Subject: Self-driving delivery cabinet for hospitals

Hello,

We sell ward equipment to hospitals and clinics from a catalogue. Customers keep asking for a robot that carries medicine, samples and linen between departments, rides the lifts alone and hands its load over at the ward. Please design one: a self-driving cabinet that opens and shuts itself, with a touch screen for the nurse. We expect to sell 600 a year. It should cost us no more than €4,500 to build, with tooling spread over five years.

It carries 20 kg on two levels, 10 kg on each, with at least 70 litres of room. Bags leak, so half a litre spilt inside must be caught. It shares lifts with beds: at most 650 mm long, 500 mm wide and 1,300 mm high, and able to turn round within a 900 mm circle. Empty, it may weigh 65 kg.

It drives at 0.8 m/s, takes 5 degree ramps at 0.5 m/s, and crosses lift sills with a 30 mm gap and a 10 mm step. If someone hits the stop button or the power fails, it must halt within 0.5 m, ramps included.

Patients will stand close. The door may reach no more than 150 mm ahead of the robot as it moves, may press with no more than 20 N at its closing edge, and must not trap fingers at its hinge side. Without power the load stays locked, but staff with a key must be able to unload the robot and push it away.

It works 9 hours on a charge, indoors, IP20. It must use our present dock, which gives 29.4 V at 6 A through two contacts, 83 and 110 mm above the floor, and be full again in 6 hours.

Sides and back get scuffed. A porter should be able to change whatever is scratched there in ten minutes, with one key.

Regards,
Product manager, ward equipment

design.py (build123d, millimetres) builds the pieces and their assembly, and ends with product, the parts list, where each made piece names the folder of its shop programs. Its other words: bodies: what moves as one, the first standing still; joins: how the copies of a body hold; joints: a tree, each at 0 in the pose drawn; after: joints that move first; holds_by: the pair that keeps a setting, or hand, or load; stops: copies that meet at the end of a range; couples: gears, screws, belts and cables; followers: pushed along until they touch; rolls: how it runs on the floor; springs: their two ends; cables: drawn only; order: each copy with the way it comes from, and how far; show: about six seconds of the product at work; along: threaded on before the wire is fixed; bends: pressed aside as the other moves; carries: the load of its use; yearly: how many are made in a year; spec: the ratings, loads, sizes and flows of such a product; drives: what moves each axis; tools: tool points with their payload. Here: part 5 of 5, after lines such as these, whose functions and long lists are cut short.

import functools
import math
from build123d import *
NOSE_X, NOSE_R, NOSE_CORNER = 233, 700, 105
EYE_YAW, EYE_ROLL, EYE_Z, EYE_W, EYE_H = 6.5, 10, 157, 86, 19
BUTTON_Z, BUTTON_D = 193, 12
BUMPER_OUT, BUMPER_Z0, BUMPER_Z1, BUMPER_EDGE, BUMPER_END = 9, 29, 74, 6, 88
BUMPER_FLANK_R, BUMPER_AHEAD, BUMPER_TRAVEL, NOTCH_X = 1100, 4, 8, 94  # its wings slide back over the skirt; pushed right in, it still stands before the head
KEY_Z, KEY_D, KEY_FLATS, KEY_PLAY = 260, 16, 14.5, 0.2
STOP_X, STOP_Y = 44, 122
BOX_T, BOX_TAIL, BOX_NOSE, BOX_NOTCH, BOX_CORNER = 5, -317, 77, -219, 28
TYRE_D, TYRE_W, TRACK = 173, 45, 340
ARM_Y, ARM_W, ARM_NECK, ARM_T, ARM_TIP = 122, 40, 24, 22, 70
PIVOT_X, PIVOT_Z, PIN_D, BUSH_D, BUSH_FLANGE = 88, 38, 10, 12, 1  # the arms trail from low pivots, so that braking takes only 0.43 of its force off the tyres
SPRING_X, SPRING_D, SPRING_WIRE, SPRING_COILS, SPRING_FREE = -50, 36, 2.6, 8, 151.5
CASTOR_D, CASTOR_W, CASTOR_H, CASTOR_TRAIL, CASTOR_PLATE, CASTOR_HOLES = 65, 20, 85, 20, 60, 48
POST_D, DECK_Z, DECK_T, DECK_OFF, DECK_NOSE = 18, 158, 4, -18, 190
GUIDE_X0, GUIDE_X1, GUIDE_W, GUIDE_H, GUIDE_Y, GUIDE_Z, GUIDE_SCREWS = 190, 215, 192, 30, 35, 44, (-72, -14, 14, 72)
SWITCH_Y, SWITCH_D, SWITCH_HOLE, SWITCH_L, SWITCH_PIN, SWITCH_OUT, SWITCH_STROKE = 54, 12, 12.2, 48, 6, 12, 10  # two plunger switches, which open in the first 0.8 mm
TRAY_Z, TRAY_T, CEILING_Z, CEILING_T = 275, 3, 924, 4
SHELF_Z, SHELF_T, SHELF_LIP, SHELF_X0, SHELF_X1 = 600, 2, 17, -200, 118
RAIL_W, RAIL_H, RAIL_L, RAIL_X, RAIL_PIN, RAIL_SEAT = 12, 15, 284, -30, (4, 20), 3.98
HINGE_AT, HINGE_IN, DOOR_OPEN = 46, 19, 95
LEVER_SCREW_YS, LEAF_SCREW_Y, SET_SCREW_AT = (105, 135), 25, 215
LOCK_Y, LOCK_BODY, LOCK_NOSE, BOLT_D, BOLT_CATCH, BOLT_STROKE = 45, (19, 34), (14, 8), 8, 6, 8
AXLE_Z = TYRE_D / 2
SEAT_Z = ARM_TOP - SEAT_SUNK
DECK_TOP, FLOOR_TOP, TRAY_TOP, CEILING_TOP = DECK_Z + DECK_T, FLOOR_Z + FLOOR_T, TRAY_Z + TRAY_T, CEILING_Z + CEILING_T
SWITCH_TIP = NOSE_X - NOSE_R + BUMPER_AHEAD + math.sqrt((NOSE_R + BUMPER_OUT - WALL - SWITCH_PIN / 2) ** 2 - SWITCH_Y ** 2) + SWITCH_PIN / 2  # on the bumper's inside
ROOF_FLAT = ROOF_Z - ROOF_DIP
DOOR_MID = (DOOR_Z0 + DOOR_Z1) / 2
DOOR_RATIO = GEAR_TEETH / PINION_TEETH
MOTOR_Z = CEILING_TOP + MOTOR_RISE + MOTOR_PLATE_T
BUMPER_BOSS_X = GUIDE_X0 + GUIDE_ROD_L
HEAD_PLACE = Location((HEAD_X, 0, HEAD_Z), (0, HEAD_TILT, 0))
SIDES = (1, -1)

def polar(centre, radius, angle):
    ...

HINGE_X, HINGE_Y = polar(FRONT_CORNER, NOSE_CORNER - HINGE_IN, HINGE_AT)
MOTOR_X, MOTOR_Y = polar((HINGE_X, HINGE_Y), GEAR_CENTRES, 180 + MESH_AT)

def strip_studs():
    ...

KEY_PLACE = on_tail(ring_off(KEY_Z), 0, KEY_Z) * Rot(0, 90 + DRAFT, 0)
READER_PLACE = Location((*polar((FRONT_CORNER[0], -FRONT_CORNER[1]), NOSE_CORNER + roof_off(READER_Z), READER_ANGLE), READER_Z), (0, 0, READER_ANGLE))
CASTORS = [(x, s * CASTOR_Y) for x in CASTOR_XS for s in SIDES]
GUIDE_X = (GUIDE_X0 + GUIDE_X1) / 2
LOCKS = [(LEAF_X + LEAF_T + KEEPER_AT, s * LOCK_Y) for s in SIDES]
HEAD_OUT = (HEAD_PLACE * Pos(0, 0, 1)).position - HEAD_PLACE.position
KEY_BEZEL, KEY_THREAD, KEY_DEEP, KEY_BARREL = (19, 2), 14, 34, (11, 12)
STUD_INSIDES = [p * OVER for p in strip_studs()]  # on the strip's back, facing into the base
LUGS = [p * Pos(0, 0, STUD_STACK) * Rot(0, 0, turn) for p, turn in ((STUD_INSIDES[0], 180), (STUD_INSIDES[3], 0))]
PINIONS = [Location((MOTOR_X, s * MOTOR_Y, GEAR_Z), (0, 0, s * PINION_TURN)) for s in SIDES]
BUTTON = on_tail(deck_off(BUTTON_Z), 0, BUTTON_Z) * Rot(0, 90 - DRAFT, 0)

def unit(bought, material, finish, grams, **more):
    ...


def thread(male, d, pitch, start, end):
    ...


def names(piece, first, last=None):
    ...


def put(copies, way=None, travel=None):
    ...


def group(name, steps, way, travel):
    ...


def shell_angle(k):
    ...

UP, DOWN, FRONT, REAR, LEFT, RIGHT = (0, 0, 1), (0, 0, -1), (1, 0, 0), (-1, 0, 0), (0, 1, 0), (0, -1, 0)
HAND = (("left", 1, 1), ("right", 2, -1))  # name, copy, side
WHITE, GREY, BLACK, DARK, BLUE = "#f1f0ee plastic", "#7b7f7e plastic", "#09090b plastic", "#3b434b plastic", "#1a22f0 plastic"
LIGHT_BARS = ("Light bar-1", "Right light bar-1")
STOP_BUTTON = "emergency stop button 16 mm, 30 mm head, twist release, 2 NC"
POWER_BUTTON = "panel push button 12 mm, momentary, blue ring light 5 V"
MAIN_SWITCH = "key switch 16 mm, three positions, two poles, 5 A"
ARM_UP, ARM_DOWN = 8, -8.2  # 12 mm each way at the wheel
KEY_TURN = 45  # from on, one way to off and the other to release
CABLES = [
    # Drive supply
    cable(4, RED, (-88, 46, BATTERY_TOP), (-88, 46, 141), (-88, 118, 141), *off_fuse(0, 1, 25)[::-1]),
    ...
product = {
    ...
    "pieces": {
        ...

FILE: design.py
        "Chin camera": unit("sealed depth camera bar USB 5 V 2 W", "pc", BLACK, 30), "Door button": unit("sealed push button, two make contacts, 30 V 0.1 A", "pc", "grey plastic", 3),
        "Crown camera": unit("sealed infrared camera module with slanted pane, USB 5 V 0.5 W", "pc", BLACK, 7), "Line laser": unit("sealed infrared line laser module, class 1, 5 V 0.3 W", "pc", BLACK, 2),
        "Display": unit("8 inch touch display with cover glass, processor and radios, 12 V 7 W", "glass", "#141a28 plastic", 420),
        "Antenna": unit("self-adhesive disc antenna 50 mm", "abs", "#22262a plastic", 14),
        "LED strip": unit("self-adhesive blue LED strip 24 V 2 W", "silicone", "white plastic", 4), "Cabin lamp": unit("self-adhesive LED bar 24 V 4 W", "aluminium", "white plastic", 49),
        "Hall switch": unit("Hall proximity switch 5 V, 6 mT, flange mount", "pa6", "black plastic", 3),
        "Fan": unit("axial fan 40 x 40 x 10, 12 V 1 W, 11 m3/h", "pbt", "black plastic", 14), "Speaker": unit("splash-proof voice loudspeaker, 40 mm square, 4 ohm 3 W", "steel", "black paint", 32),
        "Main switch": unit(MAIN_SWITCH, "zinc alloy", "nickel", 24, threads=[thread(True, KEY_D, 1, (0, 0, 0), (0, 0, -KEY_THREAD))]), "Main switch barrel": unit(MAIN_SWITCH, "brass", "nickel", 10),
        "Main switch nut": unit(MAIN_SWITCH, "brass", "nickel", 2.8, threads=[thread(False, KEY_D, 1, (0, 0, 0), (0, 0, 3))]),
        "Power button": unit(POWER_BUTTON, "stainless steel", "#2323c8 plastic", 9, threads=[thread(True, BUTTON_D, 0.75, (0, 0, 0), (0, 0, -12))]),
        "Power button nut": unit(POWER_BUTTON, "brass", "nickel", 1.5, threads=[thread(False, BUTTON_D, 0.75, (0, 0, 0), (0, 0, 2.5))]),
        "Stop button": unit(STOP_BUTTON, "pa6", "black plastic", 5, threads=[thread(True, 16, 1, (0, 0, -9.5), (0, 0, -0.5))]), "Stop button head": unit(STOP_BUTTON, "pa6", "red plastic", 6),
        "Stop button nut": unit(STOP_BUTTON, "pa6", "grey plastic", 1.5, threads=[thread(False, 16, 1, (0, 0, -5.9), (0, 0, -2))]), "Stop button contacts": unit(STOP_BUTTON, "pa6", "grey plastic", 5),
    },
    "bodies": {
        "frame": ["Chassis plate-1"],
        **{f"{hand} arm": [f"Swing arm-{k}", f"Axle clamp-{k}", f"Hub stator-{k}", f"Hub brake-{k}", *names("Arm bush", 2 * k - 1, 2 * k), *names("Dowel", 2 * k + 3, 2 * k + 4), *names("Clamp screw", 4 * k - 3, 4 * k)] for hand, k, _ in HAND},
        **{f"{hand} wheel": [f"Hub rotor-{k}", f"Tyre-{k}"] for hand, k, _ in HAND},
        **{f"castor fork {k}": [f"Castor fork-{k}"] for k in range(1, 5)}, **{f"castor wheel {k}": [f"Castor wheel-{k}"] for k in range(1, 5)},
        **{f"{hand} door": [*(f"{piece}-{k}" for piece in ("Door skin", "Door panel", "Door shaft", "Upper lever", "Lower lever", "Stop pin", "Door gear", "Gear spacer", "Tolerance ring", "Door magnet", "Door bearing inner")),
                            f"Door bearing inner-{k + 2}", *(n for piece, count in (("Lever set screw", 2), ("Lever screw", 4), ("Panel screw", 4), ("Keeper", 2), ("Keeper screw", 4)) for n in names(piece, count * (k - 1) + 1, count * k))] for hand, k, _ in HAND},
        **{f"{hand} pinion": [f"Door motor shaft-{k}", f"Door pinion-{k}", f"Pinion set screw-{k}"] for hand, k, _ in HAND},
        **{f"{hand} bolt": [f"Lock bolt-{k}"] for hand, k, _ in HAND},
        "bumper": ["Bumper-1", *names("Bumper insert", 2), *names("Bumper rod", 2)], **{f"{hand} plunger": [f"Bumper switch plunger-{k}"] for hand, k, _ in HAND},
        "stop head": ["Stop button head-1"], "key barrel": ["Main switch barrel-1"],
    },
    "joins": [
        *([f"Arm bush-{k}", f"Swing arm-{(k + 1) // 2}", "press"] for k in range(1, 5)),
        *([f"Hub stator-{k}", f"Axle clamp-{k}", "clamp"] for k in (1, 2)),
        *([f"Dowel-{k}", seat, "press"] for k, seat in enumerate(sorted(2 * (names("Pivot fork", 2) + names("Swing arm", 2))), 1)),
        *([f"Rubber buffer-{k}", f"Spring rod-{(k - 1) % 2 + 1}", "glue"] for k in range(1, 5)),
        *([n, "Bumper-1", "press"] for n in names("Bumper insert", 2)),  # knurled, and melted in
        ["Battery pad-1", "Battery strap-1", "glue"], *([pan, "Cabin tray-1", "rests"] for pan in ("Drip pan-1", "Right drip pan-1")),
        *([f"Large clinch nut-{k}", sheet, "press"] for k, sheet in enumerate(["Cabin tray-1", "Ceiling plate-1"] + 4 * ["Neck bracket-1"], 1)),
        *([f"Small clinch nut-{k}", sheet, "press"] for k, sheet in enumerate(names("Shell angle", 4) + 4 * ["Battery strap-1"] + 2 * ["Cabin tray-1"] + 2 * ["Fuse panel-1"], 1)),
        *([f"Cable bush-{k}", plate, "press"] for plate, first, last in (("Deck plate-1", 1, 7), ("Cabin tray-1", 8, 9), ("Ceiling plate-1", 10, 13)) for k in range(first, last + 1)),
        *([n, "Cabin tray-1", "press"] for n in names("Tray plug", 4)), *([f"{use} fuse-1", "Fuse panel-1", "press"] for use in ("Main", "Logic", "Key")),
        *([f"Strip stud-{k}", f"Charging strip-{(k + 1) // 2}", "press"] for k in range(1, 5)),
        *([f"Door bearing outer-{k}", "Floor plate-1" if k < 3 else "Ceiling plate-1", "press"] for k in range(1, 5)),
        *([f"Door bearing inner-{k}", f"Door shaft-{k}", "glue"] for k in (1, 2)),  # retaining compound
        *([n, "Deck cover-1", "glue"] for n in [*names("Sensor window", 2), "Line laser-1"]), ["Low camera-1", "Lower ring-1", "glue"],
        *([n, "Liner-1", "glue"] for n in names("Cabin lamp", 2)), *(["Shelf-1", n, "rests"] for n in names("Shelf rail", 2)),
        *([f"Shelf pin-{k}", f"Shelf rail-{k}", "press"] for k in (1, 2)),
        *([f"Stop pin-{k}", f"Upper lever-{k}", "press"] for k in (1, 2)), *([f"Door magnet-{k}", f"Keeper-{2 * k}", "glue"] for k in (1, 2)),
        *([f"Tolerance ring-{k}", f"{piece}-{k}", "press"] for k in (1, 2) for piece in ("Door shaft", "Door gear")),  # it lets the gear slip above 2.5 N m
        *([n, "Roof-1", "glue"] for n in [*LIGHT_BARS, *names("Antenna", 3), *names("Roof camera", 2), "Door button-1"]),
        *([f"LED strip-{k}", LIGHT_BARS[k - 1], "glue"] for k in (1, 2)),
        *([n, "Head rim-1", "glue"] for n in ("Display-1", "Chin camera-1", "Crown camera-1")),
        *([n, side, "glue"] for n in ["Back panel-1", *names("End panel", 2)] for side in names("Side panel", 2)), *([n, "Back panel-1", "glue"] for n in names("End panel", 2)),
    ],

    "joints": [
        *({"name": f"{hand} suspension", "type": "hinge", "on": "frame", "moves": f"{hand} arm", "at": [PIVOT_X, s * ARM_Y, PIVOT_Z], "axis": [0, 1, 0], "range": [ARM_DOWN, ARM_UP]} for hand, _, s in HAND),
        *({"name": f"{hand} wheel", "type": "hinge", "on": f"{hand} arm", "moves": f"{hand} wheel", "at": [0, s * TRACK / 2, AXLE_Z], "axis": [0, 1, 0]} for hand, _, s in HAND),
        *({"name": f"castor swivel {k}", "type": "hinge", "on": "frame", "moves": f"castor fork {k}", "at": [x, y, CASTOR_H], "axis": [0, 0, 1]} for k, (x, y) in enumerate(CASTORS, 1)),
        *({"name": f"castor roll {k}", "type": "hinge", "on": f"castor fork {k}", "moves": f"castor wheel {k}", "at": [x - CASTOR_TRAIL, y, CASTOR_D / 2], "axis": [0, 1, 0]} for k, (x, y) in enumerate(CASTORS, 1)),
        *({"name": f"{hand} door", "type": "hinge", "on": "frame", "moves": f"{hand} door", "at": [HINGE_X, s * HINGE_Y, DOOR_MID], "axis": [0, 0, s], "range": [0, DOOR_OPEN],
           "after": {f"{hand} lock": BOLT_STROKE}} for hand, _, s in HAND),
        *({"name": f"{hand} lock", "type": "slide", "on": "frame", "moves": f"{hand} bolt", "at": [*LOCKS[k - 1], TRAY_Z], "axis": [0, 0, -1], "range": [0, BOLT_STROKE]} for hand, k, _ in HAND),
        *({"name": f"{hand} door motor", "type": "hinge", "on": "frame", "moves": f"{hand} pinion", "at": [MOTOR_X, s * MOTOR_Y, MOTOR_Z], "axis": [0, 0, s]} for hand, _, s in HAND),
        {"name": "bumper", "type": "slide", "on": "frame", "moves": "bumper", "at": [GUIDE_X, 0, GUIDE_Z], "axis": [-1, 0, 0], "range": [0, BUMPER_TRAVEL]},
        *({"name": f"{hand} bumper switch", "type": "slide", "on": "frame", "moves": f"{hand} plunger", "at": [SWITCH_TIP, s * SWITCH_Y, GUIDE_Z], "axis": [-1, 0, 0], "range": [0, SWITCH_STROKE]} for hand, _, s in HAND),
        {"name": "stop button", "type": "slide", "on": "frame", "moves": "stop head", "at": [STOP_X, STOP_Y, ROOF_FLAT], "axis": [0, 0, -1], "range": [0, 4], "holds_by": ["Stop button head-1", "Stop button-1"]},
        {"name": "main switch", "type": "hinge", "on": "frame", "moves": "key barrel", "at": list(KEY_PLACE.position), "axis": list(KEY_PLACE.z_axis.direction), "range": [-KEY_TURN, KEY_TURN],
         "holds_by": ["Main switch barrel-1", "Main switch-1"]},
    ],
    "stops": [
        *({"joint": f"{hand} suspension", "at": angle, "between": [f"Swing arm-{k}", f"Rubber buffer-{k + upper}"]} for hand, k, _ in HAND for angle, upper in ((ARM_UP, 2), (ARM_DOWN, 0))),
        *({"joint": f"{hand} door", "at": 0, "between": [f"Door panel-{k}", f"Rubber stop-{k}"]} for hand, k, _ in HAND),
        *({"joint": f"{hand} door", "at": DOOR_OPEN, "between": [f"Stop pin-{k}", "Ceiling plate-1"]} for hand, k, _ in HAND),
        *({"joint": f"{hand} lock", "at": end, "between": [f"Lock bolt-{k}", f"Lock case-{k}"]} for hand, k, _ in HAND for end in (0, BOLT_STROKE)),
        {"joint": "bumper", "at": 0, "between": ["Bumper rod-1", "Bumper guide-1"]}, {"joint": "bumper", "at": BUMPER_TRAVEL, "between": ["Bumper-1", "Bumper backing-1"]},
        *({"joint": f"{hand} bumper switch", "at": end, "between": [f"Bumper switch plunger-{k}", f"Bumper switch-{k}"]} for hand, k, _ in HAND for end in (0, SWITCH_STROKE)),
    ],
    "followers": [{"joint": f"{hand} bumper switch", "between": [f"Bumper switch plunger-{k}", "Bumper-1"], "toward": -1} for hand, k, _ in HAND],
    "bends": [[n, "Bumper-1"] for n in names("Rubber stop", 5, 6)],
    "couples": [{"follows": f"{hand} door motor", "drive": f"{hand} door", "ratio": -DOOR_RATIO, "between": [f"Door pinion-{k}", f"Door gear-{k}"]} for hand, k, _ in HAND],
    "springs": [
        *({"copy": f"Wheel spring-{k}", "from": ["frame", [SPRING_X, s * ARM_Y, DECK_Z]], "to": [f"{hand} arm", [SPRING_X, s * ARM_Y, SEAT_Z]]} for hand, k, s in HAND),
        *({"copy": f"Bumper spring-{k}", "from": ["frame", [GUIDE_X1, s * GUIDE_Y, GUIDE_Z]], "to": ["bumper", [BUMPER_BOSS_X, s * GUIDE_Y, GUIDE_Z]]} for _, k, s in HAND),
    ],
    "drives": [
        *({"joint": f"{hand} wheel", "by": [f"Hub stator-{k}", f"Hub rotor-{k}"], "rated": 6, "peak": 18, "speed": 960, "brake": True} for hand, k, _ in HAND),
        *({"joint": f"{hand} door", "by": [f"Door motor-{k}", f"Door motor shaft-{k}"], "rated": 1.4, "peak": 1.5, "speed": 41, "brake": False} for hand, k, _ in HAND),  # the bridge's current limit sets the peak
        *({"joint": f"{hand} lock", "by": [f"Lock case-{k}", f"Lock bolt-{k}"], "rated": 1, "peak": 1, "speed": 200, "brake": False} for hand, k, _ in HAND),
    ],
    "rolls": {"along": [1, 0, 0], "wheels": [*([f"{hand} wheel", f"Tyre-{k}"] for hand, k, _ in HAND), *([f"castor roll {k}", f"Castor wheel-{k}"] for k in range(1, 5))]},
    "tools": [{"on": "Cabin tray-1", "at": [0, 0, TRAY_TOP], "payload_kg": 10}, {"on": "Shelf-1", "at": [RAIL_X, 0, SHELF_Z + SHELF_T], "payload_kg": 10}],
    "carries": [{"on": ["Cabin tray-1"], "newtons": 100}, {"on": ["Shelf-1"], "newtons": 100}],
    # Rails. All three fuses and the charging socket lie behind the service hatch.
    #   25.9 V, 36 A peak: battery, 40 A fuse, contactor, motor driver, on 6 mm2 leads. The driver feeds each hub motor and reads its encoder through the axle lead; its chopper loads the brake resistor.
    #   25.9 V, 4.5 A peak: the 10 A fuse right at the tap, 1.5 mm2 leads, the 5 A fuse, the key switch, and on the power board a transistor that the power button latches and the controller lets go.
    #     It feeds the driver's logic, which so counts the wheels through every stop, and through the cabin harness the door board.
    #   12 V, 3 A: converter on the power board, for computer, lidar and fan. A second converter on the door board feeds the display, through the roof's and the neck's connector.
    #   5 V: a converter module on each board for its controller, the Hall switches and the door encoders; cameras and line laser take USB from computer or display.
    #   29.4 V, 6 A: charging strips, through diodes to the 10 A fuse, so that they are dead until docked and wake nothing; a resistor drains the diodes' leakage. A charge takes 4.3 h switched off, and 6 h on before its slow end.
    #   29.4 V, 3 A: charging socket, through a diode and past a resistor of its own to the same place. A portable charger on it, which limits the current, charges the battery, and feeds the key's release (1.5 A) with the battery flat or tripped.
    #   25.9 V, 1.5 A: reserve battery, through the key switch's second pole, which closes only in release, to brakes, locks and door bridges, for half an hour. Diodes on the power board keep it out of the flat battery.
    #     It shares a pin of the cabin socket with a core from the power board, which fills it from the charging strips at 0.2 A, in 4 h, and reports it when it runs low.
    # Signals
    #   Stop button: one contact feeds the contactor's coil and the door bridges, the other the driver's enable, the precharge and both brakes. The controller reads both, and the contactor's mirror contact.
    #   Precharge: a transistor on the power board, on for 1 s at most, a 50 mA resettable fuse and 100 ohm. The controller lets go after 50 ms if the driver's capacitors do not begin to charge.
    #   Contactor: it is closed only when they are charged, and not again once its mirror contact shows a weld. The controller does not drive while the charging socket has voltage.
    #   Brakes: a transistor on the power board, held at 3 W each. Without current they give 116 N, which the tyres hold from a friction of 0.34; at 0.3 they hold 104 N.
    #   Bumper switches: in series to the power board's controller, which gives the driver its quick stop and then allows only backing away; a broken lead counts as a touch.
    #     Lidar and cameras slow the robot to 0.2 m/s (1.5 J) near anything; springs, rubber stops and brakes take that within the bumper's travel.
    #   Locks: a transistor on the power board draws them while a leaf moves. A bolt comes right out only into its keeper's hole, or clear of the keeper, where the Hall switch is off:
    #     a leaf counts as locked when its Hall switch and the bolt contacts, in series to the power board, both say so. Without current the cabin stays locked.
    #   Key switch: off, on, and release, which opens brakes and locks and feeds the door bridges past both controllers and the stop button. Staff then push the robot, and hold the door button to run the leaves open.
    #   Door motors (limited to 0.16 A, so that a blocked leaf stalls, is seen by its encoder and backs off), Hall switches, cabin lamps, light bars: door board.
    #     Both motors and their leads are alike; the right one's socket has its poles crossed, so that one signal opens both leaves.
    #   Speakers, lidar, line laser, depth cameras, low camera: computer. Antennas and the other cameras: display.
    #   Docking: the lidar finds the dock, the robot turns and backs the last 0.3 m by its encoders, and the controller stops it when the strips have voltage, and then switches the robot off.
    #   No two sockets of different use on a board take the same plug.
    "cables": CABLES,
    "order": [  # the screws of castors, forks, clamps, rods, posts and hatch and all set screws take medium threadlocker
        put("Chassis plate-1"),
        put(["Fan-1", *names("Speaker", 2)], UP, 30), put(names("Fan screw", 2) + names("Speaker screw", 4), UP, 18), put(names("Castor block", 4), UP, 20),
        *(step for k in (1, 2) for step in group(f"castors {k}", [
            put(f"Castor bracket-{k}"), *(put([f"Castor plate-{n}", f"Castor fork-{n}", f"Castor wheel-{n}"], DOWN, 100) for n in (2 * k - 1, 2 * k)),
            put(names("Castor screw", 8 * k - 7, 8 * k), DOWN, 16)], UP, 100)),
        put(names("Bracket screw", 8), UP, 80),
        *(step for k in (1, 2) for step in group(f"fork {k}", [put(f"Pivot fork-{k}"), put(names("Dowel", 2 * k - 1, 2 * k), DOWN, 10)], UP, 20)),
        put(names("Fork screw", 4), DOWN, 20), put(names("Rubber buffer", 2), UP, 20),
        *(step for hand, k, s in HAND for step in [
            *group(f"{hand} arm", [put(f"Swing arm-{k}"), put(f"Arm bush-{2 * k - 1}", (0, 1, 0), 14), put(f"Arm bush-{2 * k}", (0, -1, 0), 14), put(names("Dowel", 2 * k + 3, 2 * k + 4), UP, 10)], UP, 40),
            put(f"Pivot pin-{k}", (0, s, 0), 50), put(f"Pin clip-{k}", UP, 20),
            put([f"Hub stator-{k}", f"Hub brake-{k}", f"Hub rotor-{k}", f"Tyre-{k}"], UP, 110), put(f"Axle clamp-{k}", UP, 30), put(names("Clamp screw", 4 * k - 3, 4 * k), UP, 45),
            *group(f"{hand} rod", [put(f"Spring rod-{k}"), put(f"Rubber buffer-{k + 2}", DOWN, 90)], UP, 70), put(f"Rod screw-{k}", DOWN, 16), put(f"Spring pilot-{k}", UP, 10), put(f"Wheel spring-{k}", UP, 100)]),
        *group("guide", [  # the switches' nuts are set so that both plungers just touch the bumper
            put("Bumper guide-1"), *(put([f"Bumper switch-{k}", f"Bumper switch plunger-{k}"], FRONT, 40) for k in (1, 2)),
            put(names("Bumper switch nut", 2) + names("Rubber stop", 5, 6), FRONT, 30), put(names("Bumper switch nut", 3, 4), REAR, 16)], FRONT, 90),
        put(names("Guide screw", 4), DOWN, 16), put(names("Backing standoff", 2), UP, 10),
        put("Bumper backing-1", FRONT, 160), put(names("Guide screw", 5, 8) + names("Backing screw", 2), UP, 16),
        put(names("Bumper spring", 2), FRONT, 30), *group("bumper", [put("Bumper-1"), put(names("Bumper insert", 2), REAR, 14)], FRONT, 160),
        put(names("Bumper rod", 2), REAR, 56),
        put(names("Base post", 4), UP, 20), put(names("Post screw", 4), DOWN, 20),
        *group("strap", [put("Battery strap-1"), put(names("Small clinch nut", 5, 8), DOWN, 6), put("Battery pad-1", DOWN, 20)], UP, 140), put(names("Strap screw", 4), UP, 12),
        put("Computer-1", UP, 60), put(names("Computer screw", 4), UP, 10),
        *group("deck", [
            put("Deck plate-1"), put(names("Cable bush", 7), UP, 12),
            *(step for hand, k, s in HAND for step in group(f"{hand} camera", [
                put(f"Camera bracket-{k}"), put(f"Depth camera-{k}", polar((0, 0), 1, s * EYE_YAW) + (0,), 20), put(names("Camera screw", 2 * k - 1, 2 * k), polar((0, 0), -1, s * EYE_YAW) + (0,), 10)], DOWN, 30)),
            put(names("Camera bracket screw", 4), DOWN, 12),
            *group("fuse panel", [
                put("Fuse panel-1"), put(names("Small clinch nut", 11, 12), RIGHT, 6), put(["Main fuse-1", "Logic fuse-1", "Key fuse-1"], LEFT, 26),
                put("Charging socket-1", RIGHT, 16), put("Charging socket nut-1", LEFT, 14)], DOWN, 20),
            put(names("Fuse panel screw", 2), DOWN, 10),
            put(["Motor driver-1", "Contactor-1", "Reserve battery-1", "Brake resistor-1", "Lidar-1"], UP, 30), put(names("Unit screw", 10) + names("Resistor screw", 2), UP, 12),
            put(names("Socket standoff", 2), UP, 10), put("Cabin socket-1", UP, 20), put(names("Connector screw", 2), UP, 12),
            put(names("Board standoff", 4), UP, 10), put("Power board-1", UP, 20), put(names("Board screw", 4), UP, 10)], UP, 100),
        put(names("Rod screw", 3, 4), UP, 16),
        *group("skirt", [
            put("Skirt-1"),
            *(step for k in (1, 2) for step in group(f"strip {k}", [put(f"Charging strip-{k}"), *(put(f"Strip stud-{n}", strip_studs()[n - 1].z_axis.direction, 20) for n in (2 * k - 1, 2 * k))], REAR, 20)),
            *(put(f"{piece}-{n}", p.z_axis.direction, 16) for n, p in enumerate(STUD_INSIDES, 1) for piece in ("Strip sleeve", "Strip washer", "Strip nut")),
            *(put(copies, p.z_axis.direction, 10) for n, p in enumerate(LUGS, 1) for copies in ([f"Strip lug-{n}", f"Strip lug sleeve-{n}"], f"Strip lock washer-{n}", f"Strip nut-{n + 4}"))], UP, 200),
        put(names("Skirt screw", 6), DOWN, 20), put(names("Service standoff", 2), LEFT, 36), put("Service hatch-1", LEFT, 10), put(names("Service screw", 2), LEFT, 12),
        *group("deck cover", [
            put("Deck cover-1"), put([*names("Sensor window", 2), "Line laser-1"], FRONT, 12),
            put("Power button-1", BUTTON.z_axis.direction, 25), put("Power button nut-1", -BUTTON.z_axis.direction, 20)], UP, 110),
        put(names("Deck screw", 4), UP, 65), put(names("Riser", 4), UP, 70),
        *group("cabin frame", [
            put("Floor plate-1"), *(put([f"Door bearing outer-{k}", f"Door bearing inner-{k}"], UP, 12) for k in (1, 2)), put("Cabin plug-1", UP, 24), put(names("Connector screw", 3, 4), UP, 12),
            put(names("Upright", 4), UP, 20), put(names("Upright screw", 4), DOWN, 20),
            put("Lower ring-1", DOWN, 100), put(names("Ring screw", 4), UP, 16), put("Low camera-1", FRONT, 15),
            put(["Main switch-1", "Main switch barrel-1"], KEY_PLACE.z_axis.direction, 40), put("Main switch nut-1", -KEY_PLACE.z_axis.direction, 36)], UP, 30),
        put(names("Cabin washer", 4), UP, 10), put(names("Cabin screw", 4), UP, 105), put(names("Tray standoff", 4), UP, 10),
        *group("tray", [
            put("Cabin tray-1"), put(["Large clinch nut-1", *names("Small clinch nut", 9, 10)], DOWN, 6),
            *(put([f"Lock case-{k}", f"Lock bolt-{k}"], DOWN, 25) for k in (1, 2)), put(names("Lock nut", 2), UP, 22)], UP, 700),
        put(names("Tray screw", 4) + names("Tray plug", 4) + names("Cable bush", 8, 9) + names("Rubber stop", 2), UP, 12), *shell_angle(1), put("Angle screw-1", UP, 12),
        put(names("Slot nut", 22), UP, 660), put("Liner-1", UP, 670),
        *(step for _, k, s in HAND for step in [
            put(names("Liner screw", 4 * k - 3, 4 * k), (0, -s, 0), 12), *group(f"rail {k}", [put(f"Shelf rail-{k}"), put(f"Shelf pin-{k}", UP, 20)], (0, -s, 0), 20),
            put(names("Rail screw", 2 * k - 1, 2 * k), (0, -s, 0), 24)]),
        *(step for _, k, s in HAND for step in [put(f"Pillar-{k}", (0, s, 0), 40), put(names("Shell screw", 4 * k - 3, 4 * k - 2), (0, s, 0), 12), put(names("Jamb screw", 2 * k - 1, 2 * k), (0, -s, 0), 20)]),
        {"put": ["Shelf-1"], "path": [[0, 0, 8], [380, 0, 0]]}, *({"put": [pan], "path": [[0, 0, 34], [0, -s * 40, 0], [460, 0, 0]]} for pan, s in zip(("Drip pan-1", "Right drip pan-1"), SIDES)),
        *(put(f"Cabin lamp-{k}", (0, -s, 0), 20) for _, k, s in HAND),
        *(step for hand, k, s in HAND for step in group(f"{hand} door", [
            put(f"Door skin-{k}"),
            *group(f"{hand} panel", [put(f"Door panel-{k}"), put(names("Keeper", 2 * k - 1, 2 * k), FRONT, 10), put(names("Keeper screw", 4 * k - 3, 4 * k), REAR, 14), put(f"Door magnet-{k}", UP, 12)], REAR, 40),
            put(names("Panel screw", 4 * k - 3, 4 * k), REAR, 16),
            *group(f"{hand} lever", [put(f"Upper lever-{k}"), put(f"Stop pin-{k}", UP, 20)], REAR, 40), put(f"Lower lever-{k}", REAR, 40),
            put(names("Lever screw", 4 * k - 3, 4 * k), REAR, 28),
            put(f"Door shaft-{k}", UP, 700), put(names("Lever set screw", 2 * k - 1, 2 * k), polar((0, 0), 1, s * SET_SCREW_AT) + (0,), 16)], UP, 700)),
        *group("ceiling", [
            put("Ceiling plate-1"), *(put([f"Door bearing outer-{k}", f"Door bearing inner-{k}"], DOWN, 12) for k in (3, 4)), put(names("Cable bush", 10, 13), UP, 12),
            put(["Large clinch nut-2", *names("Hall switch", 2), *names("Rubber stop", 3, 4)], DOWN, 12), put(names("Hall screw", 4), DOWN, 14),
            put(names("Board standoff", 5, 8) + names("Motor standoff", 6) + names("Roof socket standoff", 2), UP, 10), put(["Door board-1", "Roof socket-1"], UP, 20),
            put(names("Board screw", 5, 8) + names("Connector screw", 5, 6), UP, 10)], UP, 40),
        *(step for k in (2, 3, 4) for step in shell_angle(k)), put([*names("Upright screw", 5, 8), "Angle screw-2"], UP, 20),
        put(names("Gear spacer", 2), UP, 20), *(step for hand, k, _ in HAND for step in group(f"{hand} gear", [put(f"Door gear-{k}"), put(f"Tolerance ring-{k}", UP, 16)], UP, 20)),
        *(step for hand, k, _ in HAND for step in group(f"{hand} door drive", [
            put(f"Motor plate-{k}"), put([f"Door motor-{k}", f"Door motor shaft-{k}"], UP, 20), put(names("Motor screw", 4 * k - 3, 4 * k), DOWN, 10),
            put(f"Door pinion-{k}", DOWN, 16), put(f"Pinion set screw-{k}", PINIONS[k - 1].x_axis.direction, 8)], UP, 25)),
        put(names("Motor plate screw", 6), UP, 12),
        *(step for _, k, s in HAND for step in [put(f"Back shell-{k}", (-1, s, 0), 60), put(names("Shell screw", 4 * k - 1, 4 * k), (0, s, 0), 12)]),
        *group("roof", [
            put("Roof-1"), put(names("Antenna", 3), UP, 10), put("Roof camera-1", FRONT, 15), put("Roof camera-2", REAR, 15), put("Door button-1", READER_PLACE.x_axis.direction, 15),
            *(step for hand, k, s in HAND for step in group(f"{hand} light bar", [put(LIGHT_BARS[k - 1]), put(f"LED strip-{k}", (1, -s, 0), 20)], (-1, s, 0), 20)),
            put(["Stop button-1", "Stop button head-1"], UP, 40), put("Stop button nut-1", DOWN, 35), put("Stop button contacts-1", DOWN, 20),
            *group("neck bracket", [put("Neck bracket-1"), put(names("Large clinch nut", 3, 6), UP, 6)], DOWN, 130), put(names("Neck screw", 4), DOWN, 16),
            *group("head", [put("Head rim-1"), put("Display-1", HEAD_OUT, 30), put("Chin camera-1", HEAD_PLACE.x_axis.direction, 30), put("Crown camera-1", -HEAD_PLACE.x_axis.direction, 30),
                            *group("head back", [put("Head back-1"), put("Neck socket-1", -HEAD_OUT, 20), put("Neck socket nut-1", HEAD_OUT, 18)], -HEAD_OUT, 60),
                            put(names("Head screw", 4), -HEAD_OUT, 90)], HEAD_OUT, 130),
            put([*names("Neck screw", 5, 8), "Neck plug-1"], -HEAD_OUT, 20), put(names("Neck post", 4) + names("Roof plug standoff", 2), DOWN, 10),
            put("Roof plug-1", DOWN, 24), put(names("Connector screw", 7, 8), DOWN, 12)], UP, 120),
        {"put": names("Neck post screw", 4), "path": [[0, 0, -60], [300, 0, 0]]},  # through the doorway, with the leaves swung open
        put(names("Tail screw", 2), REAR, 12), *(put(names("Enclosure spacer", 2 * k - 1, 2 * k), (0, s, 0), 8) for _, k, s in HAND),
        *group("enclosure", [put("Back panel-1"), put(names("End panel", 2), FRONT, 20), put("Side panel-1", (0, 1, 0), 20), put("Side panel-2", (0, -1, 0), 20)], REAR, 340),
        *(put(names("Enclosure screw", 2 * k - 1, 2 * k), (0, s, 0), 18) for _, k, s in HAND),
        put("Battery-1", DOWN, 80), put("Battery hatch-1", DOWN, 10), put(names("Hatch screw", 4), DOWN, 12),  # last, on a stand; its lead has 100 mm to spare
    ],
    "show": [
        {"move": {"roll": 500}, "seconds": 1.3}, {"light": True, "seconds": 0.2}, {"move": {"left lock": BOLT_STROKE, "right lock": BOLT_STROKE}, "seconds": 0.1},
        {"move": {"left door": DOOR_OPEN, "right door": DOOR_OPEN}, "seconds": 2.3}, {"move": {"left door": 0, "right door": 0}, "seconds": 2.3},
        {"move": {"left lock": 0, "right lock": 0}, "seconds": 0.1}, {"move": {"roll": 0}, "seconds": 1.3},
    ],
    "spec": {"size": [NOSE_X + BUMPER_OUT + BUMPER_AHEAD - BOX_TAIL, None, 1130], "grams": 56000, "ip": 20, "volts": 25.9, "watts": 59, "run_hours": 9},
}
